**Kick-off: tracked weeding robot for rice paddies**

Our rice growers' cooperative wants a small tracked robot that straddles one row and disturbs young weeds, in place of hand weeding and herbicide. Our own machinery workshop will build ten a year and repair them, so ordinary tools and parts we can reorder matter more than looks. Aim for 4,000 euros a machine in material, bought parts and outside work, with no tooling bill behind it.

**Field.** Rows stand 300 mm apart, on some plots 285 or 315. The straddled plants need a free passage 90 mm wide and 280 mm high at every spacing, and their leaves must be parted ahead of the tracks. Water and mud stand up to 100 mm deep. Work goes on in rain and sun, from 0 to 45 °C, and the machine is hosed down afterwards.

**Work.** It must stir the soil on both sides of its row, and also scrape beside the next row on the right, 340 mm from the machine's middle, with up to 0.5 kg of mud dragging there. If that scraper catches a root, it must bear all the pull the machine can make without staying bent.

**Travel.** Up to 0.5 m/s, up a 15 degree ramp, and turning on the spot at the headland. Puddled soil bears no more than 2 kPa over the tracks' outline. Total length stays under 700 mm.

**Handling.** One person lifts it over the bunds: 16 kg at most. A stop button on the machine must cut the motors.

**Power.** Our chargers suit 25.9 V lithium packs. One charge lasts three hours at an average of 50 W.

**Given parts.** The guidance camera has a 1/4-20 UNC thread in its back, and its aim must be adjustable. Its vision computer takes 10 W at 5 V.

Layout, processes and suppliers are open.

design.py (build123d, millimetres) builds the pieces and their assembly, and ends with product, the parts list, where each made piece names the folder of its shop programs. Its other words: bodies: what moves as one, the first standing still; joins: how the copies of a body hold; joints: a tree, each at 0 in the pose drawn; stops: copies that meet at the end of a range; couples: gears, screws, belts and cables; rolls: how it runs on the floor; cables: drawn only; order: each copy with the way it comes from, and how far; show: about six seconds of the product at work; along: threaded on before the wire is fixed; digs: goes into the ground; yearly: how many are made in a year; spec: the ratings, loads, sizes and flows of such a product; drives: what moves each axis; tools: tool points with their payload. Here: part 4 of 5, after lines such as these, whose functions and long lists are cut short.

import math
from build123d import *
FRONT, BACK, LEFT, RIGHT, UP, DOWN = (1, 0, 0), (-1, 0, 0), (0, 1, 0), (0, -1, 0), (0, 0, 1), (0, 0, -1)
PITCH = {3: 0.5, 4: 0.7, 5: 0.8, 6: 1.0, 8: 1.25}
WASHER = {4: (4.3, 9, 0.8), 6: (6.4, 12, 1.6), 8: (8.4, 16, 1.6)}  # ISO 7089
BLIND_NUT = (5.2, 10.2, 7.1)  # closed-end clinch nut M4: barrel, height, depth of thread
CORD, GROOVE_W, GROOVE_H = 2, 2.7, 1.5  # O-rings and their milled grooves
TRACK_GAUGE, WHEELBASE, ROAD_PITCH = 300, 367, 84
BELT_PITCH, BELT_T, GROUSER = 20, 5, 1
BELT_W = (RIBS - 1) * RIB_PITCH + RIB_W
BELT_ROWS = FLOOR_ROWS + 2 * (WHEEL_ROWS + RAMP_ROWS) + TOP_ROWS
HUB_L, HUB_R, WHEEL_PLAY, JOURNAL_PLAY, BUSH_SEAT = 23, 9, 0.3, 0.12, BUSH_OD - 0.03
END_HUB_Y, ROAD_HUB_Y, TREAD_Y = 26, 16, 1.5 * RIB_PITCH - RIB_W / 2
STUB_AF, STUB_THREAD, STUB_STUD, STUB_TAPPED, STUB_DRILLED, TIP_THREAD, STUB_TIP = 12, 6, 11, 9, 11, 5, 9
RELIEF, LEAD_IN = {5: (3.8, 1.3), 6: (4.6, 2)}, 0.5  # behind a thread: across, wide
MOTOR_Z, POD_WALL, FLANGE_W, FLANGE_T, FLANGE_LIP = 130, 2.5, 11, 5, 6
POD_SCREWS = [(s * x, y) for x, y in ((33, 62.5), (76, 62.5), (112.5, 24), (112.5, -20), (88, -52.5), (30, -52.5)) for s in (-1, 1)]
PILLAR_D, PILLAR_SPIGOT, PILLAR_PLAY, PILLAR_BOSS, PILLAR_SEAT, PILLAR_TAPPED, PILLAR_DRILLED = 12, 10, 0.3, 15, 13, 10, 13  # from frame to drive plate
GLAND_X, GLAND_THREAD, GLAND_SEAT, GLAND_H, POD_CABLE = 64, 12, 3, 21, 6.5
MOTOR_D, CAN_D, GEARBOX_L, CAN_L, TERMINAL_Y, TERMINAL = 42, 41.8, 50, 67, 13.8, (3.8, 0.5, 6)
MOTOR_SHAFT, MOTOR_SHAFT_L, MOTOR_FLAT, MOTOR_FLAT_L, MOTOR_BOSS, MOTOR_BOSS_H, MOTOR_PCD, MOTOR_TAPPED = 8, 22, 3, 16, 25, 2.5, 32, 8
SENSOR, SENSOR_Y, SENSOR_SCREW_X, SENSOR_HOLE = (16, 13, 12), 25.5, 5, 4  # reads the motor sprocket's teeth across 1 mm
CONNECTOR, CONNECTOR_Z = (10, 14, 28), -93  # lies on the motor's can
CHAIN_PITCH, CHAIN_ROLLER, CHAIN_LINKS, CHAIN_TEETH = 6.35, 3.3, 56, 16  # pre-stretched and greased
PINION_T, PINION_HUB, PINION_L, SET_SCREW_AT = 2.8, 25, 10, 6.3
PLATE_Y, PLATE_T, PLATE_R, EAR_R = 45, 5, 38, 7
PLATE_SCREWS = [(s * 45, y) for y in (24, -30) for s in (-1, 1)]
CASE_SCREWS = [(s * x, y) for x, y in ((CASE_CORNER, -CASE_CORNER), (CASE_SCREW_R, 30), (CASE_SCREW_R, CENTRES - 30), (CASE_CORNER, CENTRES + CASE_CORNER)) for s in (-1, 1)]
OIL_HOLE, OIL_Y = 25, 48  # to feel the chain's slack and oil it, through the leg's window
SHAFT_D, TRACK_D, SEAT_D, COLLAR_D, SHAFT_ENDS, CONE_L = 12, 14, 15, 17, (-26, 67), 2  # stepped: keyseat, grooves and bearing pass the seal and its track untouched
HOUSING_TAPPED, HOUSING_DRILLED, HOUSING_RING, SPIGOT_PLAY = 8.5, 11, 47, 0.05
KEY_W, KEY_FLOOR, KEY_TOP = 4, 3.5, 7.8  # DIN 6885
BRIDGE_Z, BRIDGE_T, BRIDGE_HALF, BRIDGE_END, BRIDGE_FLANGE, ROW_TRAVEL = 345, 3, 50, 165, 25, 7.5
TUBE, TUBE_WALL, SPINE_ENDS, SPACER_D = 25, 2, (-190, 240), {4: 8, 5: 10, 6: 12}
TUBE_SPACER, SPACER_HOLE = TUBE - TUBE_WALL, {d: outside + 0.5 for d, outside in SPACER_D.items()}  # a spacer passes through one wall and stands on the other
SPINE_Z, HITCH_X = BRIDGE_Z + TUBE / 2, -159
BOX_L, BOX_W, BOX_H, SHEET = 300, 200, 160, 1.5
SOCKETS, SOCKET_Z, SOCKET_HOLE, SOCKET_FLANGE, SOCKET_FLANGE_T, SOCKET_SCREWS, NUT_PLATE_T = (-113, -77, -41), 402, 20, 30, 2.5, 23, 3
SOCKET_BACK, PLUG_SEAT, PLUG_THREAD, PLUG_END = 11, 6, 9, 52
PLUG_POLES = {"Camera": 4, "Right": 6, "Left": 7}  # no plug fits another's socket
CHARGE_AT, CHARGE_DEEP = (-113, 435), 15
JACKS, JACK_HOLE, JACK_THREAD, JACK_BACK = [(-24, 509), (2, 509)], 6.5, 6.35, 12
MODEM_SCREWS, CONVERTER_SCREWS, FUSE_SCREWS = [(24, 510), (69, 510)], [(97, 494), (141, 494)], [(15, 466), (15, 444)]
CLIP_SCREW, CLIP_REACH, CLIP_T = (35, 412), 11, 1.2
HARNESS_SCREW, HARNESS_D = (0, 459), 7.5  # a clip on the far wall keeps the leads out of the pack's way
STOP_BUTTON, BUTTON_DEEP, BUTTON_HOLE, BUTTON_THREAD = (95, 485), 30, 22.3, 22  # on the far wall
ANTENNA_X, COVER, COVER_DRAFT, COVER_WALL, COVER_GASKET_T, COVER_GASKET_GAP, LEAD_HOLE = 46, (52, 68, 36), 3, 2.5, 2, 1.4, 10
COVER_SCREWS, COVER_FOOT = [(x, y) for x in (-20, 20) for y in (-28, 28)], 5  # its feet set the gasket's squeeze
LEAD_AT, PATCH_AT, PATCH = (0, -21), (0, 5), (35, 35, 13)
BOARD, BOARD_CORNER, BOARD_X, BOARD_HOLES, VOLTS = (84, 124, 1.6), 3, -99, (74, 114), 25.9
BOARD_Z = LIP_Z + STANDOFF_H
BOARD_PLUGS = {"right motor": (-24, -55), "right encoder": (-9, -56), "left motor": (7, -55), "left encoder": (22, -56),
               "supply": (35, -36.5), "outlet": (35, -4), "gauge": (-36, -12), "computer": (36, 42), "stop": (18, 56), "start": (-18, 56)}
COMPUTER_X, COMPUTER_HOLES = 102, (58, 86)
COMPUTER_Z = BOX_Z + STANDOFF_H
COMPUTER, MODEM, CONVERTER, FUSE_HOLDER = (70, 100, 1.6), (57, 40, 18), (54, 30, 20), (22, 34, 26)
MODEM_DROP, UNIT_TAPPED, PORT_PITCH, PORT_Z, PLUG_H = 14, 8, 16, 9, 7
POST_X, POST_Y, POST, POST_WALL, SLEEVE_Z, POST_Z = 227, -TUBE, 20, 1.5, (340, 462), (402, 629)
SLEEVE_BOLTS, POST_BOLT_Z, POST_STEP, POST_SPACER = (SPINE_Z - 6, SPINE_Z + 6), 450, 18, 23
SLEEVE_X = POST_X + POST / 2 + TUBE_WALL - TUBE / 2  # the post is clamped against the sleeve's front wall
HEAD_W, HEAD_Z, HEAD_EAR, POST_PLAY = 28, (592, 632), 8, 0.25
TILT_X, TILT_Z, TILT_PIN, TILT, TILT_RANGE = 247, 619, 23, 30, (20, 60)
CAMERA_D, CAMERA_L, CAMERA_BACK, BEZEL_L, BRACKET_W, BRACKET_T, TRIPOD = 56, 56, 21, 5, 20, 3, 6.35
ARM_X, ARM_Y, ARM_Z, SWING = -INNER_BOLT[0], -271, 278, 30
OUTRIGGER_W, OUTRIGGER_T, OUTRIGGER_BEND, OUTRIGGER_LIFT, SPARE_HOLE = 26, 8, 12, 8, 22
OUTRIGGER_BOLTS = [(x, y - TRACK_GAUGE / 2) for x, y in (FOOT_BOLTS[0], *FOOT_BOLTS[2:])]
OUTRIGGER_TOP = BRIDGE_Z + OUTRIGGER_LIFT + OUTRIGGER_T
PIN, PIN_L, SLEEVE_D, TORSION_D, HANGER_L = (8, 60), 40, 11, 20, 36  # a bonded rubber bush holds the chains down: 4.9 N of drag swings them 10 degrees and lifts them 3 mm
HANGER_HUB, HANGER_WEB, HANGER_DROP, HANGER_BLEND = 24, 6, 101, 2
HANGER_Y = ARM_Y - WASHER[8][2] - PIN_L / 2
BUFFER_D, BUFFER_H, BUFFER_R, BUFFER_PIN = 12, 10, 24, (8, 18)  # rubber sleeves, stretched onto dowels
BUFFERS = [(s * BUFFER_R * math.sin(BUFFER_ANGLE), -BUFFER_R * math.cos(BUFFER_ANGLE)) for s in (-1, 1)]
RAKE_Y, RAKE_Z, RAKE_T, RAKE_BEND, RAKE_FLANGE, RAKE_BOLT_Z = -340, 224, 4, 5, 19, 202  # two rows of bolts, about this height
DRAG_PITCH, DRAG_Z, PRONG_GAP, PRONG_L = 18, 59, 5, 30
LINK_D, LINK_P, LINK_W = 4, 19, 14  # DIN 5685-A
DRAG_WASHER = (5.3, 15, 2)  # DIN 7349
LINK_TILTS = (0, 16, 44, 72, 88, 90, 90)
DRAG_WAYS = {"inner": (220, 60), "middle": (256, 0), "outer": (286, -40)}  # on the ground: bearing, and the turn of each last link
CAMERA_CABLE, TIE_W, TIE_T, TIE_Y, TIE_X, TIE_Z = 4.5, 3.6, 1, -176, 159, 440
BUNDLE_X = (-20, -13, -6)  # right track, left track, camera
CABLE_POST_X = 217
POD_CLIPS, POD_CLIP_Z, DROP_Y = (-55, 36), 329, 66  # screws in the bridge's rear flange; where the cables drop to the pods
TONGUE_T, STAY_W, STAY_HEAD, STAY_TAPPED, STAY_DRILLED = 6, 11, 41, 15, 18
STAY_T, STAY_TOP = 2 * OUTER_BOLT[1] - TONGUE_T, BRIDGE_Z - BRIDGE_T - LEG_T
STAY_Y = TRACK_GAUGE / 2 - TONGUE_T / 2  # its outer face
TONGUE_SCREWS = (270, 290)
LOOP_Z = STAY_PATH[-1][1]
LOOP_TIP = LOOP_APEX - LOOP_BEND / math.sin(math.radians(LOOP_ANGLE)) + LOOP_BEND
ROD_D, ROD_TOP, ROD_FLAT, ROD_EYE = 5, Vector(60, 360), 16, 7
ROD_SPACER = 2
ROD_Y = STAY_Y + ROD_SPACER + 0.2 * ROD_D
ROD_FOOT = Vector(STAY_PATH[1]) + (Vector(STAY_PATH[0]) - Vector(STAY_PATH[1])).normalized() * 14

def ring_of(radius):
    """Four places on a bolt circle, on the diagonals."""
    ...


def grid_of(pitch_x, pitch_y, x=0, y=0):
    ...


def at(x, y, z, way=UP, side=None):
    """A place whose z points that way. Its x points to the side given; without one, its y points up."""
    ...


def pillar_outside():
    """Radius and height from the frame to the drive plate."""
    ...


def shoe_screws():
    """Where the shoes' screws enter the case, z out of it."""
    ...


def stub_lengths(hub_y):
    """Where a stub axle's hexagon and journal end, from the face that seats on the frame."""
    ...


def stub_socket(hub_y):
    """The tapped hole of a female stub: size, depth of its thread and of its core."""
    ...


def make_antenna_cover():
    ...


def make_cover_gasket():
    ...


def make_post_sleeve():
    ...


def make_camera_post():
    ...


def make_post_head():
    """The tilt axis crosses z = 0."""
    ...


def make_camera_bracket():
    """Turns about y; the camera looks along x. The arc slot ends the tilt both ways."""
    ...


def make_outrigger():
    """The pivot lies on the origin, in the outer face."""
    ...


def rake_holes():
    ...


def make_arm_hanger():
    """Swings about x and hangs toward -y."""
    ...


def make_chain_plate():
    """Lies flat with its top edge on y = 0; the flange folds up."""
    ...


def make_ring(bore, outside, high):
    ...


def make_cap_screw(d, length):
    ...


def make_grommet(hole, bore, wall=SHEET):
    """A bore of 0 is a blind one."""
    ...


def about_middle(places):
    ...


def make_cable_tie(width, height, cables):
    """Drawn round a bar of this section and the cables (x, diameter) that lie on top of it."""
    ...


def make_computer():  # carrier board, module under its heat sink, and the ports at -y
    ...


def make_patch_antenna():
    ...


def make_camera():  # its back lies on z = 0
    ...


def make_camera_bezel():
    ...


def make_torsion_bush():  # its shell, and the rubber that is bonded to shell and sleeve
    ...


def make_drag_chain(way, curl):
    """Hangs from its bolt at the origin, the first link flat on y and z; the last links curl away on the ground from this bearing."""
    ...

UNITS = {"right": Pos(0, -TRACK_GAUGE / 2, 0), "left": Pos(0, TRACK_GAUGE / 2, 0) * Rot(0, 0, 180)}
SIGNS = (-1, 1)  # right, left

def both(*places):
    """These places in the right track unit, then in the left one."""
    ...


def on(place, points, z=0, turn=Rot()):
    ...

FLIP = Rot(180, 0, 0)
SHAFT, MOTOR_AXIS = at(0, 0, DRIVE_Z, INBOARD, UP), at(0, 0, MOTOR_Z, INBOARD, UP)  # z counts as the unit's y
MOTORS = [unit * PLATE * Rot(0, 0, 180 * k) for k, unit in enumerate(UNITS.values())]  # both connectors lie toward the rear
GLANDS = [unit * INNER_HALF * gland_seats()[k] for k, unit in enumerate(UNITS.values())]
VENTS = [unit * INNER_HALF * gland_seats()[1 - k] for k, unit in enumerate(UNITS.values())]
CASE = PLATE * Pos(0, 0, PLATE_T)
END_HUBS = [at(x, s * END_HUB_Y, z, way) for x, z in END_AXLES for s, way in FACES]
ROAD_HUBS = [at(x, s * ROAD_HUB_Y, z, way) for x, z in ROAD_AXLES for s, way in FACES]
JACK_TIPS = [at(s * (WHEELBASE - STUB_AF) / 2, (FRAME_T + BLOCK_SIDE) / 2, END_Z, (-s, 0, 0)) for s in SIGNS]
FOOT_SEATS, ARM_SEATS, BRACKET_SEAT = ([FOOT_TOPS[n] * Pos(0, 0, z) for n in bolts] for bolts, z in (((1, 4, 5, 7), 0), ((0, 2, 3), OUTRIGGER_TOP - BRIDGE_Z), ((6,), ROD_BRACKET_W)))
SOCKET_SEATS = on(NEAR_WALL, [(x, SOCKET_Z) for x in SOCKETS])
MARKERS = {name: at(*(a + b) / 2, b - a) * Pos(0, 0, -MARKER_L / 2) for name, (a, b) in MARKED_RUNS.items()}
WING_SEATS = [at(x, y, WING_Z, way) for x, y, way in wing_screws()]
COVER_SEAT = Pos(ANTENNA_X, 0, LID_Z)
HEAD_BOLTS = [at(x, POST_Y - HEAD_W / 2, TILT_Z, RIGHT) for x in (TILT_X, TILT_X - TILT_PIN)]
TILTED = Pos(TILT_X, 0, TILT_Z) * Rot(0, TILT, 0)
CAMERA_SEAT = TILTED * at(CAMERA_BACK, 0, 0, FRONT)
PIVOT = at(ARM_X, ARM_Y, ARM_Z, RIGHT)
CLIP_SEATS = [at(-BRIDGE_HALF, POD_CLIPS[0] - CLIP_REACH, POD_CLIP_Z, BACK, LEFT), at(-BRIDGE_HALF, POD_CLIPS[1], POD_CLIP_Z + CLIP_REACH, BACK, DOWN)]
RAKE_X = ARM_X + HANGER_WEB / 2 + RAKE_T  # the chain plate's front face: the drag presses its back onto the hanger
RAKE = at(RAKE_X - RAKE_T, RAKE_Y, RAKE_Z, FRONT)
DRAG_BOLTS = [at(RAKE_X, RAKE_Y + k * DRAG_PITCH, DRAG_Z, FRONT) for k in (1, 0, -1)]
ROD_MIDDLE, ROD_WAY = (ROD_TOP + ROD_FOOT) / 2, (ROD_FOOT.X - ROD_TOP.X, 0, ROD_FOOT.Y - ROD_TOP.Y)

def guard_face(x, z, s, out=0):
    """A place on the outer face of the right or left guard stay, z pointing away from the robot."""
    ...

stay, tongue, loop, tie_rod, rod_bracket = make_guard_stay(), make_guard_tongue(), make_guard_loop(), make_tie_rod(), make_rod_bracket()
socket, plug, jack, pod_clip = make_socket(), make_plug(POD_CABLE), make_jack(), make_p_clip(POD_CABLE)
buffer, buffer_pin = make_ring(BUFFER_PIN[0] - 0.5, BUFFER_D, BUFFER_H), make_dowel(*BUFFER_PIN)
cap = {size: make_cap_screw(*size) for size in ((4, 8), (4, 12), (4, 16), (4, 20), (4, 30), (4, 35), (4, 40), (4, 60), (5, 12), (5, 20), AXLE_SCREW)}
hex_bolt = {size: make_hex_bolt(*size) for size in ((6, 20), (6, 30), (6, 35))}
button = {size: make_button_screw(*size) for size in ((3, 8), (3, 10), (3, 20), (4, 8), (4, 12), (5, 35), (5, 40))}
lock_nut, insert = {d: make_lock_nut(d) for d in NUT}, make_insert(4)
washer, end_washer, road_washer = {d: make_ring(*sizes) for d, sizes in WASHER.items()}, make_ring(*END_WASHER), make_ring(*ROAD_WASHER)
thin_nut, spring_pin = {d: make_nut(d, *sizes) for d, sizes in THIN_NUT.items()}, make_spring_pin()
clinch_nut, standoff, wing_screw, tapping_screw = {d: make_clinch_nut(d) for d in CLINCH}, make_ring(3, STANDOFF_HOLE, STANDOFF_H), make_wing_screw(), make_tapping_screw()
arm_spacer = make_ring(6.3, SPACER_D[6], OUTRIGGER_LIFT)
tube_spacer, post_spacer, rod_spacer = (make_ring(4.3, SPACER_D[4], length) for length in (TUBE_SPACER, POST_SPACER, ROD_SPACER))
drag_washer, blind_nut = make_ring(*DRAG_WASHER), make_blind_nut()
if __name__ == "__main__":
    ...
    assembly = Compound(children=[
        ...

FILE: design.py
        Pos(COMPUTER_X, 0, COMPUTER_Z) * make_computer(),  # Computer-1
        *[Pos(x, y, COMPUTER_Z + COMPUTER[2]) * button[3, 8] for x, y in grid_of(*COMPUTER_HOLES, COMPUTER_X)],  # Computer screw
        COVER_SEAT * Pos(*PATCH_AT) * make_patch_antenna(),  # Lid antenna-1
        COVER_SEAT * Pos(*LEAD_AT) * make_grommet(LEAD_HOLE, LEAD_HOLE - 3),  # Lead grommet-1
        COVER_SEAT * make_cover_gasket(),  # Cover gasket-1
        COVER_SEAT * Pos(0, 0, COVER_GASKET_GAP) * make_antenna_cover(),  # Antenna cover-1
        *[p * tapping_screw for p in on(COVER_SEAT, COVER_SCREWS, -SHEET, FLIP)],  # Cover screw

        Pos(SLEEVE_X, POST_Y, SLEEVE_Z[0]) * make_post_sleeve(),  # Post sleeve-1
        *[at(SLEEVE_X, y - TUBE / 2, z, LEFT) * tube_spacer for y in (TUBE_WALL, POST_Y) for z in SLEEVE_BOLTS],  # Tube spacer
        *[at(SLEEVE_X, POST_Y - TUBE / 2, z, RIGHT) * cap[4, 60] for z in SLEEVE_BOLTS],  # Sleeve bolt
        *[at(SLEEVE_X, TUBE / 2, z, LEFT) * lock_nut[4] for z in SLEEVE_BOLTS],  # Sleeve nut
        Pos(POST_X, POST_Y, POST_Z[0]) * make_camera_post(),  # Camera post-1
        at(POST_X + POST / 2 - POST_WALL, POST_Y, POST_BOLT_Z, BACK) * post_spacer,  # Post spacer-1
        at(POST_X + POST / 2 - POST_WALL - POST_SPACER, POST_Y, POST_BOLT_Z, BACK) * cap[4, 35],  # Post bolt-1
        at(SLEEVE_X + TUBE / 2, POST_Y, POST_BOLT_Z, FRONT) * lock_nut[4],  # Post nut-1
        Pos(POST_X, POST_Y, TILT_Z) * make_post_head(),  # Post head-1
        *[p * cap[4, 40] for p in HEAD_BOLTS],  # Tilt bolt
        *[p * Pos(0, 0, -HEAD_W - BRACKET_T) * FLIP * washer[4] for p in HEAD_BOLTS],  # Tilt washer
        *[p * Pos(0, 0, -HEAD_W - BRACKET_T - WASHER[4][2]) * FLIP * lock_nut[4] for p in HEAD_BOLTS],  # Tilt nut
        TILTED * make_camera_bracket(),  # Camera bracket-1
        CAMERA_SEAT * make_camera(),  # Camera-1
        CAMERA_SEAT * make_camera_bezel(),  # Camera bezel-1
        CAMERA_SEAT * Pos(0, 0, -BRACKET_T) * FLIP * make_cap_screw(TRIPOD, 1.5 * TRIPOD),  # Camera screw-1

        Pos(ARM_X, ARM_Y, ARM_Z) * make_outrigger(),  # Outrigger-1
        *[Pos(x, y, BRIDGE_Z) * arm_spacer for x, y in OUTRIGGER_BOLTS[:2]],  # Outrigger spacer
        *[p * Pos(0, 0, WASHER[6][2]) * hex_bolt[6, 35] for p in ARM_SEATS],  # Outrigger bolt
        *[p * buffer for p in on(PIVOT, BUFFERS)],  # Buffer
        *[p * buffer_pin for p in on(PIVOT, BUFFERS, -OUTRIGGER_T)],  # Buffer pin
        *[PIVOT * Pos(0, 0, z) * washer[8] for z in (0, WASHER[8][2] + PIN_L)],  # Arm pin washer
        PIVOT * Pos(0, 0, WASHER[8][2]) * make_ring(PIN[0] + 0.1, SLEEVE_D, PIN_L),  # Arm bush sleeve-1
        PIVOT * Pos(0, 0, 2 * WASHER[8][2] + PIN_L) * make_cap_screw(*PIN),  # Arm pin-1
        PIVOT * Pos(0, 0, -OUTRIGGER_T) * FLIP * thin_nut[8],  # Arm pin nut-1
        at(ARM_X, HANGER_Y, ARM_Z, FRONT) * make_arm_hanger(),  # Arm hanger-1
        at(ARM_X, HANGER_Y, ARM_Z, RIGHT) * make_torsion_bush(),  # Arm bush-1
        RAKE * make_chain_plate(),  # Chain plate-1
        *[p * cap[4, 20] for p in on(RAKE, rake_holes(), -HANGER_WEB, FLIP)],  # Height bolt
        *[p * washer[4] for p in on(RAKE, rake_holes(), RAKE_T)],  # Height washer
        *[p * lock_nut[4] for p in on(RAKE, rake_holes(), RAKE_T + WASHER[4][2])],  # Height nut
        Pos(RAKE_X - RAKE_T - LINK_D / 2, RAKE_Y + DRAG_PITCH, DRAG_Z) * make_drag_chain(*DRAG_WAYS["inner"]),  # Inner drag chain-1
        Pos(RAKE_X - RAKE_T - LINK_D / 2, RAKE_Y, DRAG_Z) * make_drag_chain(*DRAG_WAYS["middle"]),  # Middle drag chain-1
        Pos(RAKE_X - RAKE_T - LINK_D / 2, RAKE_Y - DRAG_PITCH, DRAG_Z) * make_drag_chain(*DRAG_WAYS["outer"]),  # Outer drag chain-1
        *[p * Pos(0, 0, -RAKE_T - LINK_D) * FLIP * drag_washer for p in DRAG_BOLTS],  # Drag washer
        *[p * Pos(0, 0, -RAKE_T - LINK_D - DRAG_WASHER[2]) * FLIP * cap[5, 20] for p in DRAG_BOLTS],  # Drag bolt
        *[p * lock_nut[5] for p in DRAG_BOLTS],  # Drag nut

        *[at(0, s * (STAY_Y - STAY_T / 2) + STAY_T / 2, STAY_TOP, RIGHT) * stay for s in SIGNS],  # Guard stay
        *[at(LOOP_TIP, s * TRACK_GAUGE / 2 + TONGUE_T / 2, LOOP_Z, RIGHT) * tongue for s in SIGNS],  # Guard tongue
        *[Pos(LOOP_TIP, s * TRACK_GAUGE / 2, LOOP_Z) * loop for s in SIGNS],  # Guard loop
        *[guard_face(x, LOOP_Z, s, TONGUE_T) * cap[4, 16] for s in SIGNS for x in TONGUE_SCREWS],  # Tongue screw
        *[at(ROD_MIDDLE.X, s * ROD_Y, ROD_MIDDLE.Y, Vector(ROD_WAY).cross(Vector(LEFT)), ROD_WAY) * tie_rod for s in SIGNS],  # Tie rod
        *[guard_face(eye.X, eye.Y, s) * rod_spacer for s in SIGNS for eye in (ROD_TOP, ROD_FOOT)],  # Rod spacer
        *[guard_face(eye.X, eye.Y, s, ROD_SPACER + 0.4 * ROD_D) * cap[4, 12] for s in SIGNS for eye in (ROD_TOP, ROD_FOOT)],  # Rod screw
        *[at(BRIDGE_HALF, s * (STAY_Y - STAY_T / 2) + STAY_T / 2, BRIDGE_Z, RIGHT) * rod_bracket for s in SIGNS],  # Rod bracket
        *[p * Pos(0, 0, WASHER[6][2]) * hex_bolt[6, 30] for p in BRACKET_SEAT],  # Bracket bolt

        *[p * pod_clip for p in CLIP_SEATS],  # Pod cable clip
        *[p * Pos(CLIP_REACH, 0, 2 * CLIP_T) * button[4, 12] for p in CLIP_SEATS],  # Pod clip screw
        *[p * Pos(CLIP_REACH, 0, -BRIDGE_T) * FLIP * lock_nut[4] for p in CLIP_SEATS],  # Pod clip nut
        at(ARM_X, TIE_Y, OUTRIGGER_TOP, RIGHT) * make_cable_tie(OUTRIGGER_W, OUTRIGGER_T, [(BUNDLE_X[0] - ARM_X, POD_CABLE), (BUNDLE_X[2] - ARM_X, POD_CABLE)]),  # Outrigger tie-1
        at(TIE_X, -TUBE / 2, SPINE_Z, FRONT, DOWN) * Rot(0, 0, 180) * make_cable_tie(TUBE, TUBE, [(0, CAMERA_CABLE)]),  # Spine tie-1
        at(SLEEVE_X, POST_Y - TUBE / 2, TIE_Z, DOWN) * make_cable_tie(TUBE, TUBE, [(CABLE_POST_X - SLEEVE_X, CAMERA_CABLE)]),  # Post tie-1
    ])


# ---------------------------------------------------------------- product

def made(folder, material, finish, **more):
    return {"folder": folder, "material": material, "finish": finish, **more}


def sold(name, material, finish, grams, **more):
    return {"bought": name, "material": material, "finish": finish, "grams": grams, **more}


def standard(size, *names, finish="stainless steel"):
    return {name: {"bought": size, "finish": finish} for name in names}


def thread(male, d, start, end, pitch=None):
    return {"male": male, "d": d, "pitch": pitch or PITCH[d], "from": list(start), "to": list(end)}


def axial(male, d, z0, z1, pitch=None, x=0, y=0):
    return thread(male, d, (x, y, z0), (x, y, z1), pitch)


def stub_threads(hub_y, male):
    journal = stub_lengths(hub_y)[1]
    size, tapped, _ = stub_socket(hub_y)
    inner = axial(True, STUB_THREAD, -RELIEF[STUB_THREAD][1], -STUB_STUD) if male else axial(False, size, 0, tapped)
    return [inner, axial(True, TIP_THREAD, journal + RELIEF[TIP_THREAD][1], journal + STUB_TIP)]


def unit_threads(screws):
    return [axial(False, 4, 0, -UNIT_TAPPED, x=x, y=y) for x, y in about_middle(screws)]


def copies(name, count, k=0):
    """The names of the k-th lot of so many copies."""
    return [f"{name}-{k * count + n + 1}" for n in range(count)]


def put(what, way=None, travel=40, **more):
    step = {"put": what if isinstance(what, list) else [what], **more}
    return {**step, "from": list(way), "travel": travel} if way is not None else step


def group(name, *steps):
    return {"group": name, "steps": list(steps)}


def way_of(place, sign=1):
    return tuple(round(sign * c, 4) for c in Plane(place).z_dir)


def point_of(place, x=0, y=0, z=0):
    return tuple((place * Pos(x, y, z)).position)


PLATE_AL, SHEET_AL, TUBE_AL, ACETAL = "aluminium 6061-T6", "aluminium 5052-H32", "aluminium 6063-T6", "acetal (POM)"
STAINLESS, STAINLESS_304, STEEL, GUARD_STEEL, BRONZE = "stainless steel 303", "stainless steel 304", "steel C45", "structural steel S355", "phosphor bronze"
BARE, GOLD, CREAM, WHITE, BLACK = "aluminium", "#d4a548 paint", "#e6d9b0 plastic", "#f0efec paint", "black plastic"
GOLD_ANODISED = "#c9a455 anodised aluminium"
# The gear motor takes 2.8 A at its rated torque. The chain pulls 154 N at 2.5 N m and 246 N at 4;
# the sprocket's own bearing (1000 N static) takes it all, and the gearbox (120 N allowed) only the coupling's friction, 65 N at most.
GEAR_MOTOR = "planetary gear motor 42 mm, 24 V, 110 rpm, 2.7 N m"
STOP_NAME, START_NAME = "one-piece emergency stop switch 22 mm, latching red mushroom, 1 NC 3 A, IP65", "push button 22 mm, booted, 1 NO, IP67"

SWITCH_NAME, CAMERA_NAME = "sealed rocker switch 31 x 25, 2-pole, 16 A, IP65", "outdoor USB camera 5 V 1.5 W, IP67"
JACK_NAME, FAN_NAME = "SMA bulkhead jack with pigtail", "axial fan 40 x 40 x 10, 5 V, 11 m3/h"
TORSION_BUSH = f"rubber torsion spring bush {PIN[0]} x {TORSION_D} x {PIN_L}, bonded, knurled sleeve ends, 0.1 N m a degree, {SWING} degrees each way"

PIECES = {
    "Track frame": made("track_frame", PLATE_AL, GOLD_ANODISED),
    "Pod outer half": made("pod_outer_half", "PA12", GOLD),
    "Pod inner half": made("pod_inner_half", "PA12", GOLD),
    "Pod gasket": made("pod_gasket", "foam", "black foam"),
    "Motor gasket": made("motor_gasket", "foam", "black foam"),
    "Pillar": made("pillar", PLATE_AL, BARE, threads=[axial(False, 5, z, z + s * PILLAR_TAPPED) for z, s in ((0, 1), (pillar_outside()[-1][1], -1))]),
    "Drive plate": made("drive_plate", PLATE_AL, "black anodised aluminium"),
    "Chain case": made("chain_case", PLATE_AL, BARE),
    "Chain shoe": made("chain_shoe", ACETAL, BLACK),
    "Sensor saddle": made("sensor_saddle", ACETAL, BLACK),
    "Quill": made("quill", PLATE_AL, BARE),
    "Motor sprocket": made("motor_sprocket", STEEL, "blackened steel"),
    "Coupling hub": made("coupling_hub", STEEL, "blackened steel"),
    "Coupling ring": made("coupling_ring", BRONZE, "bronze"),
    "Bearing housing": made("bearing_housing", PLATE_AL, BARE),
    "Drive shaft": made("drive_shaft", STAINLESS, "stainless steel"),
    "Ring spacer": made("ring_spacer", PLATE_AL, BARE),
    "Mud slinger": made("mud_slinger", "rubber NBR", "black rubber"),
    "Belt sprocket": made("belt_sprocket", ACETAL, BLACK),
    "End wheel disc": made("end_wheel_disc", ACETAL, CREAM),
    "Road wheel disc": made("road_wheel_disc", ACETAL, CREAM),
    "End axle sleeve": made("end_axle_sleeve", STAINLESS, "stainless steel"),
    "End axle female": made("end_axle_female", STAINLESS, "stainless steel", threads=stub_threads(END_HUB_Y, False)),
    "Road axle male": made("road_axle_male", STAINLESS, "stainless steel", threads=stub_threads(ROAD_HUB_Y, True)),
    "Road axle female": made("road_axle_female", STAINLESS, "stainless steel", threads=stub_threads(ROAD_HUB_Y, False)),
    "Tension block": made("tension_block", PLATE_AL, BARE),
    "Leg": made("leg", SHEET_AL, BARE),
    "Bridge": made("bridge", SHEET_AL, BARE),
    "Spine": made("spine", TUBE_AL, WHITE),
    "Handle": made("handle", "aluminium 6061-T4", WHITE),
    "Box body": made("box_body", SHEET_AL, BARE),
    "Rear wall": made("rear_wall", SHEET_AL, BARE),
    "Front wall": made("front_wall", SHEET_AL, BARE),
    "Lid": made("lid", SHEET_AL, BARE),
    "Lid gasket": made("lid_gasket", "foam", "black foam"),
    "Vent hood": made("vent_hood", PLATE_AL, BARE),
    "Vent hood gasket": made("vent_hood_gasket", "foam", "black foam"),
    "Fan hood": made("fan_hood", PLATE_AL, BARE),
    "Fan hood gasket": made("fan_hood_gasket", "foam", "black foam"),
    "Socket nut plate": made("socket_nut_plate", SHEET_AL, BARE),
    "Battery tray": made("battery_tray", SHEET_AL, BARE),
    "Battery pad": made("battery_pad", "foam", "black foam"),
    "Battery strap": made("battery_strap", SHEET_AL, BARE),
    "Board shelf": made("board_shelf", SHEET_AL, BARE),
    "Controller board": made("controller_board", "FR4", "green"),
    "Antenna cover": made("antenna_cover", "PA12", "#55585e plastic"),
    "Cover gasket": made("cover_gasket", "foam", "black foam"),
    "Post sleeve": made("post_sleeve", TUBE_AL, WHITE),
    "Camera post": made("camera_post", TUBE_AL, BARE),
    "Post head": made("post_head", "PA12", "white plastic"),
    "Camera bracket": made("camera_bracket", SHEET_AL, BARE),
    "Outrigger": made("outrigger", SHEET_AL, BARE),
    "Arm hanger": made("arm_hanger", PLATE_AL, BARE),
    "Chain plate": made("chain_plate", SHEET_AL, BARE),
    "Guard stay": made("guard_stay", PLATE_AL, GOLD_ANODISED),
    "Guard tongue": made("guard_tongue", GUARD_STEEL, WHITE),
    "Guard loop": made("guard_loop", GUARD_STEEL, WHITE),
    "Tie rod": made("tie_rod", STAINLESS_304, "stainless steel"),
    "Rod bracket": made("rod_bracket", PLATE_AL, BARE),

    "Mesh belt": sold(f"modular open-grid mat chain belt, {BELT_PITCH} pitch, {BELT_W} wide, {BELT_ROWS} rows, with guide lugs", ACETAL, "#b9bbbd plastic", 565),
    "Gearbox": sold(GEAR_MOTOR, "steel and zinc", "steel", 350, threads=[axial(False, 4, 0, -MOTOR_TAPPED, x=x, y=y) for x, y in ring_of(MOTOR_PCD / 2)]),
    "Motor": sold(GEAR_MOTOR, "zinc steel", "grey zinc steel", 340),
    "Motor shaft": sold(GEAR_MOTOR, "steel", "steel", 12),
    "Tooth sensor": sold("two-channel Hall gear-tooth encoder, 5 V, flange mount", "PA6", BLACK, 8),
    "Pod connector": sold("keyed wire-to-wire connector, 6 poles, 9 A, plug and socket", "PA6", "white plastic", 6),
    "Drive chain": sold(f"roller chain 04C-1, simplex, {CHAIN_LINKS} pitches", "steel", "steel", 50),
    "Shaft sprocket": sold(f"sprocket 04C-1, {CHAIN_TEETH} teeth, bore {SHAFT_D}, keyway {KEY_W}", "steel C45", "blackened steel", 38,
                           threads=[thread(False, 4, (PINION_HUB / 2, 0, SET_SCREW_AT), (KEY_TOP, 0, SET_SCREW_AT))]),
    **standard("BEARING 6902", "Bearing inner ring", "Bearing outer ring"),
    **standard("BEARING 6801", "Quill inner ring", "Quill outer ring"),
    "Oil plug": sold(f"rubber grommet, blind, for a {OIL_HOLE} mm hole, 2 mm panel, nbr", "rubber NBR", "black rubber", 2, flexible=True),
    "Shaft seal": sold("rotary shaft seal 14 x 24 x 7, type AS, nbr", "rubber NBR", "black rubber", 4),
    "Bore circlip": sold("bore circlip DIN 472 28 x 1.2, groove 29.4 x 1.3", "spring steel", "blackened spring steel", 1.8, flexible=True),
    "Shaft circlip": sold("shaft circlip DIN 471 12 x 1, groove 11.5 x 1.1, stainless", "stainless spring steel 301", "stainless steel", 0.5, flexible=True),
    "Short key": sold("parallel key DIN6885 A 4 x 4 x 8, stainless", "stainless steel 316", "stainless steel", 0.9),
    "Long key": sold("parallel key DIN6885 A 4 x 4 x 25, stainless", "stainless steel 316", "stainless steel", 3),
    **{name: sold("flanged plain bush 8 x 10 x 10, flange 15, plastic", ACETAL, "#4a4a48 plastic", 0.55) for name in ("End bush", "Road bush")},
    "Case cord": sold("O-ring 132 x 2, nbr", "rubber NBR", "black rubber", 1.5),
    **standard(f"ORING {HOUSING_RING}x{CORD}", "Housing O-ring", finish="black rubber"),
    "Cable gland": sold("nylon cable gland M12 x 1.5 for a 6.5 mm cable, IP68", "PA6", "light grey plastic", 4, threads=[axial(True, GLAND_THREAD, 0, -8, 1.5)]),
    "Vent plug": sold("membrane vent plug M12 x 1.5, IP68", "PA6", BLACK, 2.5, threads=[axial(True, GLAND_THREAD, 0, -8, 1.5)]),
    "Gland nut": sold("gland locknut M12 x 1.5, nylon", "PA6", "light grey plastic", 1, threads=[axial(False, GLAND_THREAD, 0, 5, 1.5)]),
    **{f"{name} socket": sold(f"circular flange socket 20 mm, {poles} poles, 10 A, IP67", "PA6", BLACK, 12, threads=[axial(True, SOCKET_HOLE, PLUG_SEAT, PLUG_SEAT + PLUG_THREAD, 1)])
       for name, poles in PLUG_POLES.items()},
    **{f"{name} plug": sold(f"circular cable plug 20 mm, {poles} poles, 10 A, keyed, IP67", "PA6", BLACK, 18, threads=[axial(False, SOCKET_HOLE, PLUG_SEAT, PLUG_SEAT + PLUG_THREAD, 1)])
       for name, poles in PLUG_POLES.items()},
    **{f"{name} cable marker": sold(f"cable marker tag sleeve for a {d} mm cable", "PVC", "white plastic", 0.5) for name, d in (("Camera", CAMERA_CABLE), ("Left", POD_CABLE))},
    "Camera lead coupler": sold("in-line cable coupler, 4 poles, moulded on the camera's lead, IP67", "PA6", BLACK, 8),
    "Charge socket": sold("charging socket M22, 2 poles, 10 A, keyed, with rubber cap, IP67", "PA6", BLACK, 10, threads=[axial(True, BUTTON_THREAD, 0, -CHARGE_DEEP, 1.5)]),
    "Charge socket nut": sold("fixing ring M22 x 1.5", "PA6", "grey plastic", 2, threads=[axial(False, BUTTON_THREAD, 0, 6, 1.5)]),
    "Fan frame": sold(FAN_NAME, "pbt, glass-filled", BLACK, 9.9),
    "Fan rotor": sold(FAN_NAME, "pbt, glass-filled, on a steel ring magnet", "dark grey plastic", 6.8),
    "Fan leads": sold(FAN_NAME, "copper wire in pvc", "red and black plastic", 0.17),
    "Lead grommet": sold("rubber grommet for a 10 mm hole, 10 x 7, 1.5 mm panel", "rubber", "black rubber", 0.7, flexible=True),
    "Antenna jack": sold(JACK_NAME, "brass", "brass", 4, threads=[axial(True, JACK_THREAD, -SHEET, 10, 0.706)]),
    "Antenna jack nut": sold("SMA nut 1/4-36", "brass", "brass", 0.3, threads=[axial(False, JACK_THREAD, 0, 1.6, 0.706)]),
    "Modem": sold("cased LTE modem with satellite receiver, USB, 5 V 3 W", "aluminium", "black anodised aluminium", 55, threads=unit_threads(MODEM_SCREWS)),
    "Converter": sold("potted DC converter 24 V to 5 V, 5 A", "aluminium", BARE, 60, threads=unit_threads(CONVERTER_SCREWS)),
    "Fuse holder": sold("blade fuse holder with 10 A fuse, 32 V", "PA6", BLACK, 20, threads=unit_threads(FUSE_SCREWS)),
    "Cable clip": sold(f"nylon P-clip {CAMERA_CABLE} mm, 10 wide, M4, black", "PA6", BLACK, 0.6, flexible=True),
    "Harness clip": sold(f"nylon P-clip {HARNESS_D} mm, 10 wide, M4, black", "PA6", BLACK, 0.8, flexible=True),
    "Pod cable clip": sold(f"nylon P-clip {POD_CABLE} mm, 10 wide, M4, black", "PA6", BLACK, 0.7, flexible=True),
    "Stop button body": sold(STOP_NAME, "PA6", BLACK, 18, threads=[axial(True, BUTTON_THREAD, 0, -13, 1.5)]),
    "Stop button head": sold(STOP_NAME, "PA6", "red plastic", 9),
    "Stop button nut": sold("fixing ring M22 x 1.5", "PA6", "grey plastic", 2, threads=[axial(False, BUTTON_THREAD, 0, 6, 1.5)]),
    "Start button body": sold(START_NAME, "PA6", BLACK, 14, threads=[axial(True, BUTTON_THREAD, 0, -13, 1.5)]),
    "Start button head": sold(START_NAME, "PA6", BLACK, 2),
    "Start button nut": sold("fixing ring M22 x 1.5", "PA6", "grey plastic", 2, threads=[axial(False, BUTTON_THREAD, 0, 6, 1.5)]),
    "Main switch housing": sold(SWITCH_NAME, "PA6", BLACK, 11),
    "Main switch rocker": sold(SWITCH_NAME, "PA6", BLACK, 3.6),
    "Battery gauge": sold("snap-in battery gauge 24 V, 0.1 W, IP65", "ABS", BLACK, 20),
    "Battery": sold("lithium-ion battery pack 25.9 V 8 Ah, 15 A, with protection board that blocks charging above 45 C, thermistor, XT60 socket and pull loop", "PVC", "#2455a4 plastic", 1150),
    "Battery plug": sold("XT60 plug, keyed, 30 A", "PA6", "#e8c21c plastic", 4),
    "Computer": sold("vision computer on its carrier, with heat sink, 5 V 10 W", "aluminium", "black anodised aluminium", 140),
    "Lid antenna": sold("combined GNSS and LTE antenna 35 mm, 3.3 V, self-adhesive", "ABS", BLACK, 30),
    "Camera": sold(CAMERA_NAME, "ABS", "white plastic", 120, threads=[axial(False, TRIPOD, 0, 8, 1.27)]),
    "Camera bezel": sold(CAMERA_NAME, "PC", BLACK, 12),
    "Camera screw": sold("socket cap screw 1/4-20 UNC x 3/8, stainless", "stainless steel 304", "stainless steel", 5, threads=[axial(True, TRIPOD, 0, -1.5 * TRIPOD, 1.27)]),
    "Arm bush": sold(TORSION_BUSH, "steel", "zinc steel", 24),
    "Arm bush sleeve": sold(TORSION_BUSH, "steel", "zinc steel", 14),
    "Buffer": sold(f"rubber bush {BUFFER_PIN[0] - 0.5} x {BUFFER_D} x {BUFFER_H}, EPDM", "rubber", "black rubber", 0.8),
    "Handle pin": sold("slotted spring pin ISO 8752 5 x 30, stainless", "stainless spring steel 301", "stainless steel", 2.8),
    **{f"{name.title()} drag chain": sold(f"link chain DIN5685-A 4 x 19, {len(LINK_TILTS)} links, stainless, {name}", "stainless steel 316", "stainless steel", 39) for name in DRAG_WAYS},
    **{f"{name} spacer": sold(f"aluminium round spacer M{d} x {length}, plain, outside {SPACER_D[d]}", "aluminium", BARE, grams)
       for name, d, length, grams in (("Box", 5, TUBE, 3.8), ("Spine", 5, TUBE_SPACER, 3.5), ("Outrigger", 6, OUTRIGGER_LIFT, 1.8),
                                      ("Tube", 4, TUBE_SPACER, 2.2), ("Post", 4, POST_SPACER, 2.2), ("Rod", 4, ROD_SPACER, 0.2), ("Hitch", 6, TUBE_SPACER, 5.1))},
    "Lid screw": sold("wing screw M4 x 8, DIN 316, stainless", "stainless steel 304", "stainless steel", 3.3, threads=[axial(True, 4, 0, -8)]),
    "Wall nut": sold("blind self-clinching nut M4, closed end, stainless", STAINLESS, "stainless steel", 1.5, threads=[axial(False, 4, -0.9, BLIND_NUT[2] - 0.9)]),
    "End washer": sold("penny washer M5, 20 x 1.2, stainless, black", "stainless steel 304", "blackened steel", 2.8),
    "Road washer": sold("large washer ISO7093 M5, 15 x 1, stainless", "stainless steel 304", "stainless steel", 1.2),
    "Drag washer": sold("heavy washer DIN 7349 M5, stainless", "stainless steel 304", "stainless steel", 2.4),
    "Vent screen": sold("insect screen, open wire mesh 40 x 40 with a self-adhesive rim, stainless", "stainless steel 304", "stainless steel", 1.2),
    "Fan screen": sold("fan filter, open wire mesh 40 x 40, stainless", "stainless steel 304", "stainless steel", 1.2),
    **{f"{name} tie": sold(f"nylon cable tie 3.6 wide, {length} long", "PA6", "white plastic", 0.5, flexible=True) for name, length in (("Outrigger", 100), ("Spine", 140), ("Post", 150), ("Motor", 200))},

    # Screws that end in tapped metal, and the stub axles' studs, go in with medium thread lock; the wing screws and the camera's screw stay dry.
    # Screws, sockets and clinch fasteners in the box's floor and walls are bedded in sealant, and so are the shoes' screws.
    **standard("ISO4762 M4x8", "Strap screw"),
    **standard("ISO4762 M4x12", "Rod screw"),
    **standard("ISO4762 M4x16", "Pod screw", "Block screw", "Tongue screw"),
    **standard("ISO4762 M4x20", "Height bolt"),
    **standard("ISO4762 M4x30", "Case screw"),
    **standard("ISO4762 M4x35", "Post bolt"),
    **standard("ISO4762 M4x40", "Tilt bolt"),
    **standard("ISO4762 M4x60", "Sleeve bolt"),
    **standard("ISO4762 M5x12", "Plate screw", "Frame screw"),
    **standard("ISO4762 M5x20", "Drag bolt"),
    **standard("ISO4762 M5x65", "Axle screw"),
    **standard("ISO4762 M8x60", "Arm pin"),
    **standard("ISO7380 M3x8", "Socket screw", "Board screw", "Computer screw", "Rear screw"),
    **standard("ISO7380 M3x10", "Hood screw"),
    **standard("ISO7380 M3x20", "Fan screw", "Sensor screw"),
    **standard("ISO7380 M4x8", "Unit screw", "Shelf screw", "Shelf wall screw"),
    **standard("ISO7380 M4x12", "Motor screw", "Housing screw", "Clip screw", "Pod clip screw"),
    **standard("ISO7380 M5x35", "Floor bolt"),
    **standard("ISO7380 M5x40", "Tray bolt"),
    **standard("ISO4017 M6x20", "Foot bolt"),
    **standard("ISO4017 M6x30", "Bracket bolt"),
    **standard("ISO4017 M6x35", "Hitch bolt", "Outrigger bolt"),
    **standard("ISO4026 M4x5", "Shaft set screw"),
    **standard("ISO4026 M4x8", "Motor set screw"),
    **standard("ISO4026 M5x30", "Shoe screw"),
    **standard("ISO4026 M5x35", "Jack screw"),
    **standard("TAPPING 2.9x9.5", "Cover screw"),
    **standard("ISO4035 M5", "Shoe nut"),
    **standard("ISO4035 M8", "Arm pin nut"),
    **standard("ISO10511 M3", "Hood nut", "Fan nut", "Rear nut"),
    **standard("ISO10511 M4", "Clip nut", "Pod clip nut", "Sleeve nut", "Post nut", "Tilt nut", "Height nut"),
    **standard("ISO7040 M5", "End nut", "Road nut", "Tray nut", "Floor nut", "Drag nut"),
    **standard("ISO7040 M6", "Foot nut", "Hitch nut"),
    **standard("ISO7089 M4", "Tilt washer", "Pod washer", "Height washer"),
    **standard("ISO7089 M6", "Foot washer", "Hitch washer"),
    **standard("ISO7089 M8", "Arm pin washer"),
    **standard("INSERT M4x8", "Pod insert", finish="brass"),
    **standard("ISO2338 4x8", "Foot dowel"),
    **standard("ISO2338 4x10", "Case dowel"),
    **standard("ISO2338 8x18", "Buffer pin"),
    **standard("CLINCH M3", "Small shelf nut"),
    **standard("CLINCH M4", "Lip nut", "Shelf nut"),
    **standard("STANDOFF M3x10", "Board standoff", "Computer standoff"),
}

# Every disc runs by itself: body and joint, disc, bushes, hub, track unit
WHEELS = [(f"{kind.lower()} wheel {n + 1}", f"{kind} wheel disc-{n + 1}", copies(f"{kind} bush", 2, n), hub, n // len(hubs))
          for kind, hubs in (("End", END_HUBS), ("Road", ROAD_HUBS)) for n, hub in enumerate(both(*hubs))]
DRAG_CHAINS = [f"{name.title()} drag chain-1" for name in DRAG_WAYS]
SIDES = list(enumerate(UNITS))

BODIES = {
    "frame": ["Bridge-1"],
    **{f"{side} drive": [f"{name}-{k + 1}" for name in ("Drive shaft", "Belt sprocket", "Shaft sprocket", "Shaft set screw", "Short key", "Long key", "Mud slinger")]
       + copies("Bearing inner ring", 2, k) + copies("Shaft circlip", 2, k) for k, side in SIDES},
    **{f"{side} motor": [f"{name}-{k + 1}" for name in ("Motor shaft", "Coupling hub", "Motor set screw", "Coupling ring", "Motor sprocket", "Quill outer ring")] for k, side in SIDES},
    **{name: [disc, *liners] for name, disc, liners, _, _ in WHEELS},
    "chain arm": ["Arm hanger-1", "Arm bush-1", "Chain plate-1", *DRAG_CHAINS, *(c for name in ("Height bolt", "Height washer", "Height nut") for c in copies(name, 4)),
                  *(c for name in ("Drag washer", "Drag bolt", "Drag nut") for c in copies(name, 3))],
    "camera": ["Camera bracket-1", "Camera-1", "Camera bezel-1", "Camera screw-1"],
}

JOINS = [
    # The inserts are melted in with a hot tip, not pressed cold
    *([c, f"Pod inner half-{k + 1}", "press"] for k, _ in SIDES for c in copies("Pod insert", len(POD_SCREWS), k)),
    *([c, f"Pod inner half-{k + 1}", "glue"] for k, _ in SIDES for c in copies("Pillar", len(PLATE_SCREWS), k) + copies("Motor gasket", 1, k)),
    *([c, f"Pod {half} half-{k + 1}", "glue"] for k, _ in SIDES for c, half in zip(copies("Pod gasket", 2, k), ("outer", "inner"))),
    *([c, f"{piece}-{k + 1}", "press"] for k, _ in SIDES for name, count, piece in (("Case dowel", 2, "Drive plate"), ("Foot dowel", 2, "Leg")) for c in copies(name, count, k)),
    *([f"Quill {ring} ring-{k + 1}", f"{piece}-{k + 1}", "press"] for k, _ in SIDES for ring, piece in (("inner", "Quill"), ("outer", "Motor sprocket"))),
    *([c, f"Drive shaft-{k + 1}", "press"] for k, _ in SIDES for c in copies("Bearing inner ring", 2, k) + copies("Mud slinger", 1, k)),
    *([c, f"Bearing housing-{k + 1}", "press"] for k, _ in SIDES for c in copies("Bearing outer ring", 2, k) + copies("Shaft seal", 1, k)),
    *([liner, disc, "press"] for _, disc, liners, _, _ in WHEELS for liner in liners),
    ["Arm bush-1", "Arm hanger-1", "press"],
    *(join for sleeve, pin in zip(copies("Buffer", 2), copies("Buffer pin", 2)) for join in ([pin, "Outrigger-1", "press"], [sleeve, pin, "press"])),
    *([c, "Spine-1", "press"] for c in copies("Handle pin", 2)),
    ["Battery plug-1", "Battery-1", "press"],  # its sprung contacts hold it, and a hand pulls it out
    *([f"Guard loop-{k + 1}", f"Guard tongue-{k + 1}", "weld"] for k, _ in SIDES),
    ["Rear wall-1", "Box body-1", "weld"], ["Front wall-1", "Box body-1", "weld"],
    # Clinch nuts and standoffs hold by the sheet that flows into their undercut, which isn't drawn
    *([c, wall, "press"] for c, wall in zip(copies("Wall nut", 6), ["Box body-1"] * 4 + ["Rear wall-1", "Front wall-1"])),
    *([c, "Box body-1", "press"] for c in copies("Computer standoff", 4)),
    *([c, "Battery tray-1", "press"] for c in copies("Lip nut", 4)),
    *([c, "Board shelf-1", "press"] for c in copies("Shelf nut", 2) + copies("Small shelf nut", 2) + copies("Board standoff", 4)),
    ["Main switch housing-1", "Rear wall-1", "snap"], ["Battery gauge-1", "Rear wall-1", "snap"],
    ["Lid gasket-1", "Lid-1", "glue"], ["Lid antenna-1", "Lid-1", "glue"], ["Battery pad-1", "Battery tray-1", "glue"], ["Vent screen-1", "Box body-1", "glue"],
    *([f"{name} hood gasket-1", f"{name} hood-1", "glue"] for name in ("Vent", "Fan")),
    ["Outrigger tie-1", "Outrigger-1", "tie"], ["Spine tie-1", "Spine-1", "tie"], ["Post tie-1", "Post sleeve-1", "tie"],
    *([f"Motor tie-{k + 1}", f"{name}-{k + 1}", "tie"] for k, _ in SIDES for name in ("Motor", "Pod connector")),
]


def hinge(name, centre, **more):
    return {"name": name, "type": "hinge", "on": "frame", "moves": name, "at": list(centre), "axis": list(LEFT), **more}


JOINTS = [
    *(hinge(f"{side} drive", point_of(UNITS[side] * SHAFT)) for side in UNITS),
    *(hinge(f"{side} motor", point_of(UNITS[side] * MOTOR_AXIS, z=PLATE_Y)) for side in UNITS),
    *(hinge(name, point_of(hub, z=HUB_L / 2)) for name, _, _, hub, _ in WHEELS),
    hinge("chain arm", (ARM_X, HANGER_Y, ARM_Z), range=[-SWING, SWING], holds_by="load"),
    {**hinge("camera", (TILT_X, POST_Y + HEAD_W / 2, TILT_Z), range=[a - TILT for a in TILT_RANGE], holds_by=["Camera bracket-1", "Post head-1"]), "name": "camera tilt"},
]

COUPLES = [
    *({"follows": f"{side} motor", "drive": f"{side} drive", "between": [f"Motor sprocket-{k + 1}", f"Shaft sprocket-{k + 1}"], "belt": f"Drive chain-{k + 1}"} for k, side in SIDES),
    *({"follows": name, "drive": f"{SIDES[k][1]} drive", "between": [disc, f"Belt sprocket-{k + 1}"], "belt": f"Mesh belt-{k + 1}"} for name, disc, _, _, k in WHEELS),
]


def track_steps(k, side):
    """One track unit, built on the bench from its drive plate outward."""
    inboard, outboard = (LEFT, RIGHT) if side == "right" else (RIGHT, LEFT)
    one = lambda name: f"{name}-{k + 1}"
    lot = lambda name, count: copies(name, count, k)
    bearings = [list(rings) for rings in zip(lot("Bearing inner ring", 2), lot("Bearing outer ring", 2))]
    fittings = [(one("Cable gland"), f"Gland nut-{k + 1}", GLANDS[k]), (one("Vent plug"), f"Gland nut-{k + 3}", VENTS[k])]
    wheels = [(name, disc, liners, hub) for name, disc, liners, hub, unit in WHEELS if unit == k]
    jacks = list(zip(lot("Tension block", 2), lot("Jack screw", 2), (way_of(UNITS[side] * tip) for tip in JACK_TIPS)))
    return [
        group(f"{side} shaft", put(one("Drive shaft")), put(bearings[0], outboard, 60), put(one("Ring spacer"), inboard), put(bearings[1], inboard)),
        group(f"{side} cartridge", put(one("Bearing housing")), put(one("Shaft seal"), inboard, 45), put(f"@{side} shaft", inboard, 85), put(one("Bore circlip"), inboard),
              put(one("Mud slinger"), outboard)),
        group(f"{side} inner half", put(one("Pod inner half")), put(lot("Pod insert", len(POD_SCREWS)), outboard, 15),
              *(step for fitting, nut, seat in fittings for step in (put(fitting, way_of(seat), 25), put(nut, way_of(seat, -1), 40))),
              put(lot("Pillar", len(PLATE_SCREWS)), outboard, 50), put(lot("Pod gasket", 2)[1], outboard, 10), put(one("Motor gasket"), inboard, 10)),
        group(f"{side} outer half", put(one("Pod outer half")), put(lot("Pod gasket", 2)[0], inboard, 10)),
        group(f"{side} chain case", put(one("Chain case")), put(one("Oil plug"), inboard, 15), put(one("Case cord"), outboard, 10)),
        group(f"{side} motor sprocket", put(one("Motor sprocket")), put([one("Quill inner ring"), one("Quill outer ring")], inboard, 20)),
        group(f"{side} leg", put(one("Leg")), put(lot("Foot dowel", 2), UP, 15)),
        *(group(name, put(disc), put(liners[0], way_of(hub, -1), 20), put(liners[1], way_of(hub), 20)) for name, disc, liners, hub in wheels),
        *(group(f"{side} jack {n + 1}", put(screw), put(block, [-c for c in way], 45)) for n, (block, screw, way) in enumerate(jacks)),
        group(f"{side} track", put(one("Drive plate")), put(lot("Case dowel", 2), inboard, 15), put(one("Housing O-ring"), outboard, 10),
              put(f"@{side} cartridge", outboard, 40), put(lot("Housing screw", 4), inboard),
              put([one("Gearbox"), one("Motor"), one("Motor shaft")], outboard, 130), put(one("Quill"), inboard, 25), put(lot("Motor screw", 4), inboard),
              put(one("Short key"), UP, 45), put(one("Shaft sprocket"), inboard, 20), put(one("Shaft set screw"), UP, 45),
              put(f"@{side} motor sprocket", inboard, 20), put(one("Coupling hub"), inboard, 20), put(one("Motor set screw"), UP, 20),
              put(lot("Chain shoe", 2), inboard), put(one("Drive chain"), in_place="threaded"),
              put(one("Coupling ring"), inboard, 20), put(one("Tooth sensor"), inboard), put(one("Sensor saddle"), inboard), put(lot("Sensor screw", 2), inboard),
              put(f"@{side} chain case", inboard, 25), put(f"@{side} leg", inboard, 70), put(lot("Case screw", len(CASE_SCREWS)), inboard),
              *(put(c, way_of(UNITS[side] * CASE * seat)) for name in ("Shoe screw", "Shoe nut") for c, seat in zip(lot(name, 2), shoe_screws())),
              put(f"@{side} inner half", outboard, 130), put(lot("Plate screw", len(PLATE_SCREWS)), inboard),
              put(one("Track frame"), outboard, 90), put(lot("Frame screw", len(PLATE_SCREWS)), outboard, 90),
              put(one("Pod connector"), outboard, 60), put(one("Motor tie"), in_place="tied"), put(f"@{side} outer half", outboard, 90),
              put(lot("Pod washer", len(POD_SCREWS)), outboard, 100), put(lot("Pod screw", len(POD_SCREWS)), outboard, 100),
              put(lot("Shaft circlip", 2)[0], outboard), put(one("Long key"), UP, 100), put(one("Belt sprocket"), outboard, 110), put(lot("Shaft circlip", 2)[1], outboard),
              put(lot("End axle sleeve", 2) + lot("Road axle male", 3), outboard, 100), put(lot("End axle female", 2) + lot("Road axle female", 3), inboard, 80),
              *(put(f"@{side} jack {n + 1}", inboard, 80) for n in range(2)), put(lot("Block screw", 4), outboard, 100),
              *(put(f"@{name}", way_of(hub), 80) for name, _, _, hub in wheels),
              *(put(lot("End washer", 4)[n::2] + lot("Road washer", 6)[n::2], way, 60) for n, way in enumerate((outboard, inboard))),
              put(lot("Axle screw", 2) + lot("Road nut", 6)[::2], outboard, 80), put(lot("End nut", 2) + lot("Road nut", 6)[1::2], inboard, 60),
              put(one("Mesh belt"), in_place="threaded")),  # laid round the wheels open and closed with a hinge rod, as the chain is with its link
    ]


def guard_steps(k, side):
    out = RIGHT if side == "right" else LEFT
    one = lambda name: f"{name}-{k + 1}"
    return [
        group(f"{side} guard", put(one("Guard tongue")), put(one("Guard loop"), FRONT, 200)),
        put(f"@{side} guard", FRONT, 200), put(copies("Tongue screw", 2, k), out, 20),
        put(copies("Rod spacer", 2, k), out, 100), put(one("Tie rod"), out, 100), put(copies("Rod screw", 2, k), out, 100),
    ]


ORDER = [
    put("Bridge-1"),
    *(step for k, side in SIDES for step in (*track_steps(k, side), put(f"@{side} track", DOWN, 60))),
    group("outrigger", put("Outrigger-1"), put(copies("Buffer pin", 2), RIGHT), put(copies("Buffer", 2), RIGHT)),
    put(copies("Rod bracket", 2), FRONT, 60), put(copies("Outrigger spacer", 2), UP), put("@outrigger", UP, 120),
    put(copies("Foot washer", 8), UP), put([*copies("Foot bolt", 3), "Outrigger bolt-1"], UP),
    *(put(copies("Foot nut", 2, k), path=[[0, 0, -18], [0, s * 120, 0]]) for k, s in enumerate(SIGNS)),
    put("Guard stay-1", RIGHT, 100), put("Guard stay-2", LEFT, 100), put(["Outrigger bolt-2", "Outrigger bolt-3", "Foot bolt-4", "Bracket bolt-1"], UP),
    put(copies("Pod cable clip", 2), BACK), put(copies("Pod clip screw", 2), BACK), put(copies("Pod clip nut", 2), FRONT, 15),
    *(step for k, side in SIDES for step in guard_steps(k, side)),
    group("box", put("Box body-1"), put(copies("Computer standoff", 4), DOWN, 15), put(copies("Wall nut", 2), LEFT, 20), put(copies("Wall nut", 2, 1), RIGHT, 20),
          put("Rear wall-1", BACK), put("Front wall-1", FRONT), put("Wall nut-5", FRONT, 20), put("Wall nut-6", BACK, 20),
          put("Vent screen-1", LEFT, 20), put("Vent hood gasket-1", RIGHT), put("Vent hood-1", RIGHT), put(copies("Hood screw", 4), RIGHT), put(copies("Hood nut", 4), LEFT, 20),
          put("Fan screen-1", LEFT), put(["Fan frame-1", "Fan rotor-1", "Fan leads-1"], RIGHT, 20), put(copies("Fan screw", 4), LEFT), put(copies("Fan nut", 4), RIGHT, 20),
          put("Fan hood gasket-1", LEFT), put("Fan hood-1", LEFT), put(copies("Hood screw", 4, 1), LEFT), put(copies("Hood nut", 4, 1), RIGHT, 20),
          put("Harness clip-1", RIGHT, 30), put("Clip screw-2", LEFT), put("Clip nut-2", RIGHT, 20), put("Rear screw-3", BACK, 20), put("Rear nut-1", FRONT, 20),
          put("Socket nut plate-1", LEFT, 20), put([f"{name} socket-1" for name in PLUG_POLES], RIGHT), put(copies("Socket screw", 12), RIGHT),
          put("Charge socket-1", RIGHT), put("Charge socket nut-1", LEFT, 20),
          put(copies("Antenna jack", 2), LEFT, 30), put(copies("Antenna jack nut", 2), RIGHT),
          put(["Modem-1", "Converter-1", "Fuse holder-1", "Cable clip-1"], LEFT, 30), put(copies("Unit screw", 6) + ["Clip screw-1"], RIGHT), put("Clip nut-1", LEFT, 20),
          put(["Stop button body-1", "Stop button head-1"], LEFT, 60), put("Stop button nut-1", RIGHT, 60),
          put(["Start button body-1", "Start button head-1"], BACK, 60), put("Start button nut-1", FRONT, 40),
          put(["Main switch housing-1", "Main switch rocker-1"], BACK), put("Battery gauge-1", BACK)),
    group("tray", put("Battery tray-1"), put(copies("Lip nut", 4), DOWN, 15), put("Battery pad-1", UP, 70)),
    group("shelf", put("Board shelf-1"), put(copies("Shelf nut", 2) + copies("Small shelf nut", 2), FRONT, 15), put(copies("Board standoff", 4), DOWN, 15), put("Controller board-1", UP), put(copies("Board screw", 4), UP)),
    put(["Spine-1", *copies("Box spacer", 4)], UP), put(copies("Spine spacer", 4), UP), put("@box", UP, 60), put("@tray", UP, 180),
    put(copies("Tray bolt", 6) + copies("Floor bolt", 2), UP, 200), put(copies("Tray nut", 6) + copies("Floor nut", 2), DOWN, 20),
    put("Computer-1", path=[[0, -5, 0], [0, 0, 180]]), put(copies("Computer screw", 4), UP, 30),
    put("@shelf", path=[[30, 0, 0], [0, 0, 120]]), put(copies("Shelf screw", 2), UP, 120), put(copies("Shelf wall screw", 2) + copies("Rear screw", 2), BACK, 20),
    put("Battery-1", UP, 180), put("Battery strap-1", UP, 120), put(copies("Strap screw", 2), UP, 120), put("Battery plug-1", UP, 120),
    group("lid", put("Lid-1"), put("Lid gasket-1", DOWN, 20), put(["Lead grommet-1", "Lid antenna-1"], UP), put("Cover gasket-1", UP), put("Antenna cover-1", UP),
          put(copies("Cover screw", 4), DOWN, 30)),
    put("@lid", UP, 30), *(put(c, way_of(seat), 15) for c, seat in zip(copies("Lid screw", 6), WING_SEATS)),
    put("Hitch spacer-1", LEFT, 30), put("Hitch washer-1", RIGHT), put("Hitch bolt-1", RIGHT, 50), put("Hitch nut-1", LEFT),
    put("Handle-1", UP, 280), put(copies("Handle pin", 2), RIGHT, 60),
    put("Post sleeve-1", RIGHT, 100), put(copies("Tube spacer", 2), LEFT, 30), put(copies("Tube spacer", 2, 1), RIGHT, 30),
    put(copies("Sleeve bolt", 2), RIGHT, 80), put(copies("Sleeve nut", 2), LEFT, 30),
    group("camera", put("Camera bracket-1"), put(["Camera-1", "Camera bezel-1"], way_of(CAMERA_SEAT)), put("Camera screw-1", way_of(CAMERA_SEAT, -1), 60)),
    group("post", put("Camera post-1"), put("Post head-1", UP, 60), put(copies("Tilt bolt", 2), RIGHT, 60), put("@camera", LEFT, 80), put(copies("Tilt washer", 2), LEFT), put(copies("Tilt nut", 2), LEFT)),
    put("@post", UP, 100), put("Post spacer-1", BACK, 28), put("Post bolt-1", BACK, 40), put("Post nut-1", FRONT),
    group("arm", put("Arm hanger-1"), put(["Arm bush-1", "Arm bush sleeve-1"], RIGHT, 50), put("Chain plate-1", FRONT),
          put(copies("Height bolt", 4), BACK), put(copies("Height washer", 4), FRONT), put(copies("Height nut", 4), FRONT),
          put(DRAG_CHAINS, BACK, 80), put(copies("Drag washer", 3), BACK, 80), put(copies("Drag bolt", 3), BACK, 80), put(copies("Drag nut", 3), FRONT)),
    put("Arm pin washer-1", RIGHT), put("@arm", RIGHT, 100), put("Arm pin washer-2", RIGHT), put("Arm pin-1", RIGHT, 80), put("Arm pin nut-1", LEFT, 20),
    put([f"{name} plug-1" for name in PLUG_POLES], RIGHT), *(put(f"{name.title()} cable marker-1", way_of(place), 25) for name, place in MARKERS.items()),
    put("Camera lead coupler-1", UP, 10), put(["Outrigger tie-1", "Spine tie-1", "Post tie-1"], in_place="tied"),
]


def cable(d, finish, *corners, on_camera=0):
    """Straight runs between the corners, joined by bends of a little over three diameters; the last points may ride on the camera."""
    points = [Vector(c) for c in corners]
    ways = [(b - a).normalized() for a, b in zip(points, points[1:])]
    through = [(points[0], ways[0])]
    for corner, a, b in zip(points[1:], ways, ways[1:]):
        lead = max(3.2 * d * math.tan(math.radians(a.get_angle(b)) / 2), d)
        through += [(corner - a * lead, a), (corner + b * lead, b)]
    through.append((points[-1], ways[-1]))
    bodies = ["frame"] * (len(through) - on_camera) + ["camera"] * on_camera
    return {"d": d, "finish": finish, "through": [[body, [round(c, 2) for c in p], [round(c, 3) for c in w]] for body, (p, w) in zip(bodies, through)]}


def from_board(name, z, shift=0):
    """Out of a plug on the controller board and up to this height."""
    x, y = BOARD_PLUGS[name]
    return (BOARD_X + x, y + shift, BOARD_Z + BOARD[2] + PLUG_H), (BOARD_X + x, y + shift, z)


def to_socket(n, shift, z, y):
    """Over the shelf's edge, down and into the back of a socket."""
    x = SOCKETS[n] + shift
    return (x, y, z), (x, y, SOCKET_Z), point_of(SOCKET_SEATS[n], shift, 0, -SOCKET_BACK)


def to_port(n, out):
    x, y, z = COMPUTER_X + n * PORT_PITCH, -COMPUTER[1] / 2, COMPUTER_Z + PORT_Z
    return (x, y - out, z), (x, y, z)


def from_plug(n, out):
    return point_of(SOCKET_SEATS[n], z=PLUG_END - 10), point_of(SOCKET_SEATS[n], z=PLUG_END + out)


def through_tie(n, d):
    return (BUNDLE_X[n], TIE_Y - 14, OUTRIGGER_TOP + d / 2), (BUNDLE_X[n], TIE_Y + 40, OUTRIGGER_TOP + d / 2)


def by_motor(k, back, up, z):
    """A point behind and above a motor's axis, z from its face."""
    return -back, point_of(MOTORS[k], z=z)[1], MOTOR_Z + up

def into_pod(k):
    """Down beside the leg, through the gland and into the connector on the motor."""
    back, end = (CAN_D + CONNECTOR[0]) / 2, CONNECTOR_Z + CONNECTOR[2] / 2
    return (DROP_X, SIGNS[k] * DROP_Y, 280), point_of(GLANDS[k], z=62), point_of(GLANDS[k], z=-48), by_motor(k, back, 0, end + 13), by_motor(k, back, 0, end)


def pod_leads(k):
    """From the connector to the motor's two terminals, and to the tooth sensor."""
    back, end, tail = (CAN_D + CONNECTOR[0]) / 2, CONNECTOR_Z - CONNECTOR[2] / 2, 2 - GEARBOX_L - CAN_L - TERMINAL[2]
    route = lambda *points: [by_motor(k, *p) for p in points]
    return [*(cable(2, finish, *route((back - 2, 4 * s, end), (back - 2, 4 * s, tail), (TERMINAL[0] / 2, s * TERMINAL_Y, tail))) for s, finish in zip(SIGNS, (BLACK_SHEATH, RED_WIRE))),
            cable(3, GREY_SHEATH, *route((back + 3, 0, end), (back + 3, 0, end - 12), (back + 3, 30, end - 12), (0, SENSOR_Y + 2, -70), (0, SENSOR_Y, -20), (0, SENSOR_Y, PLATE_T)))]
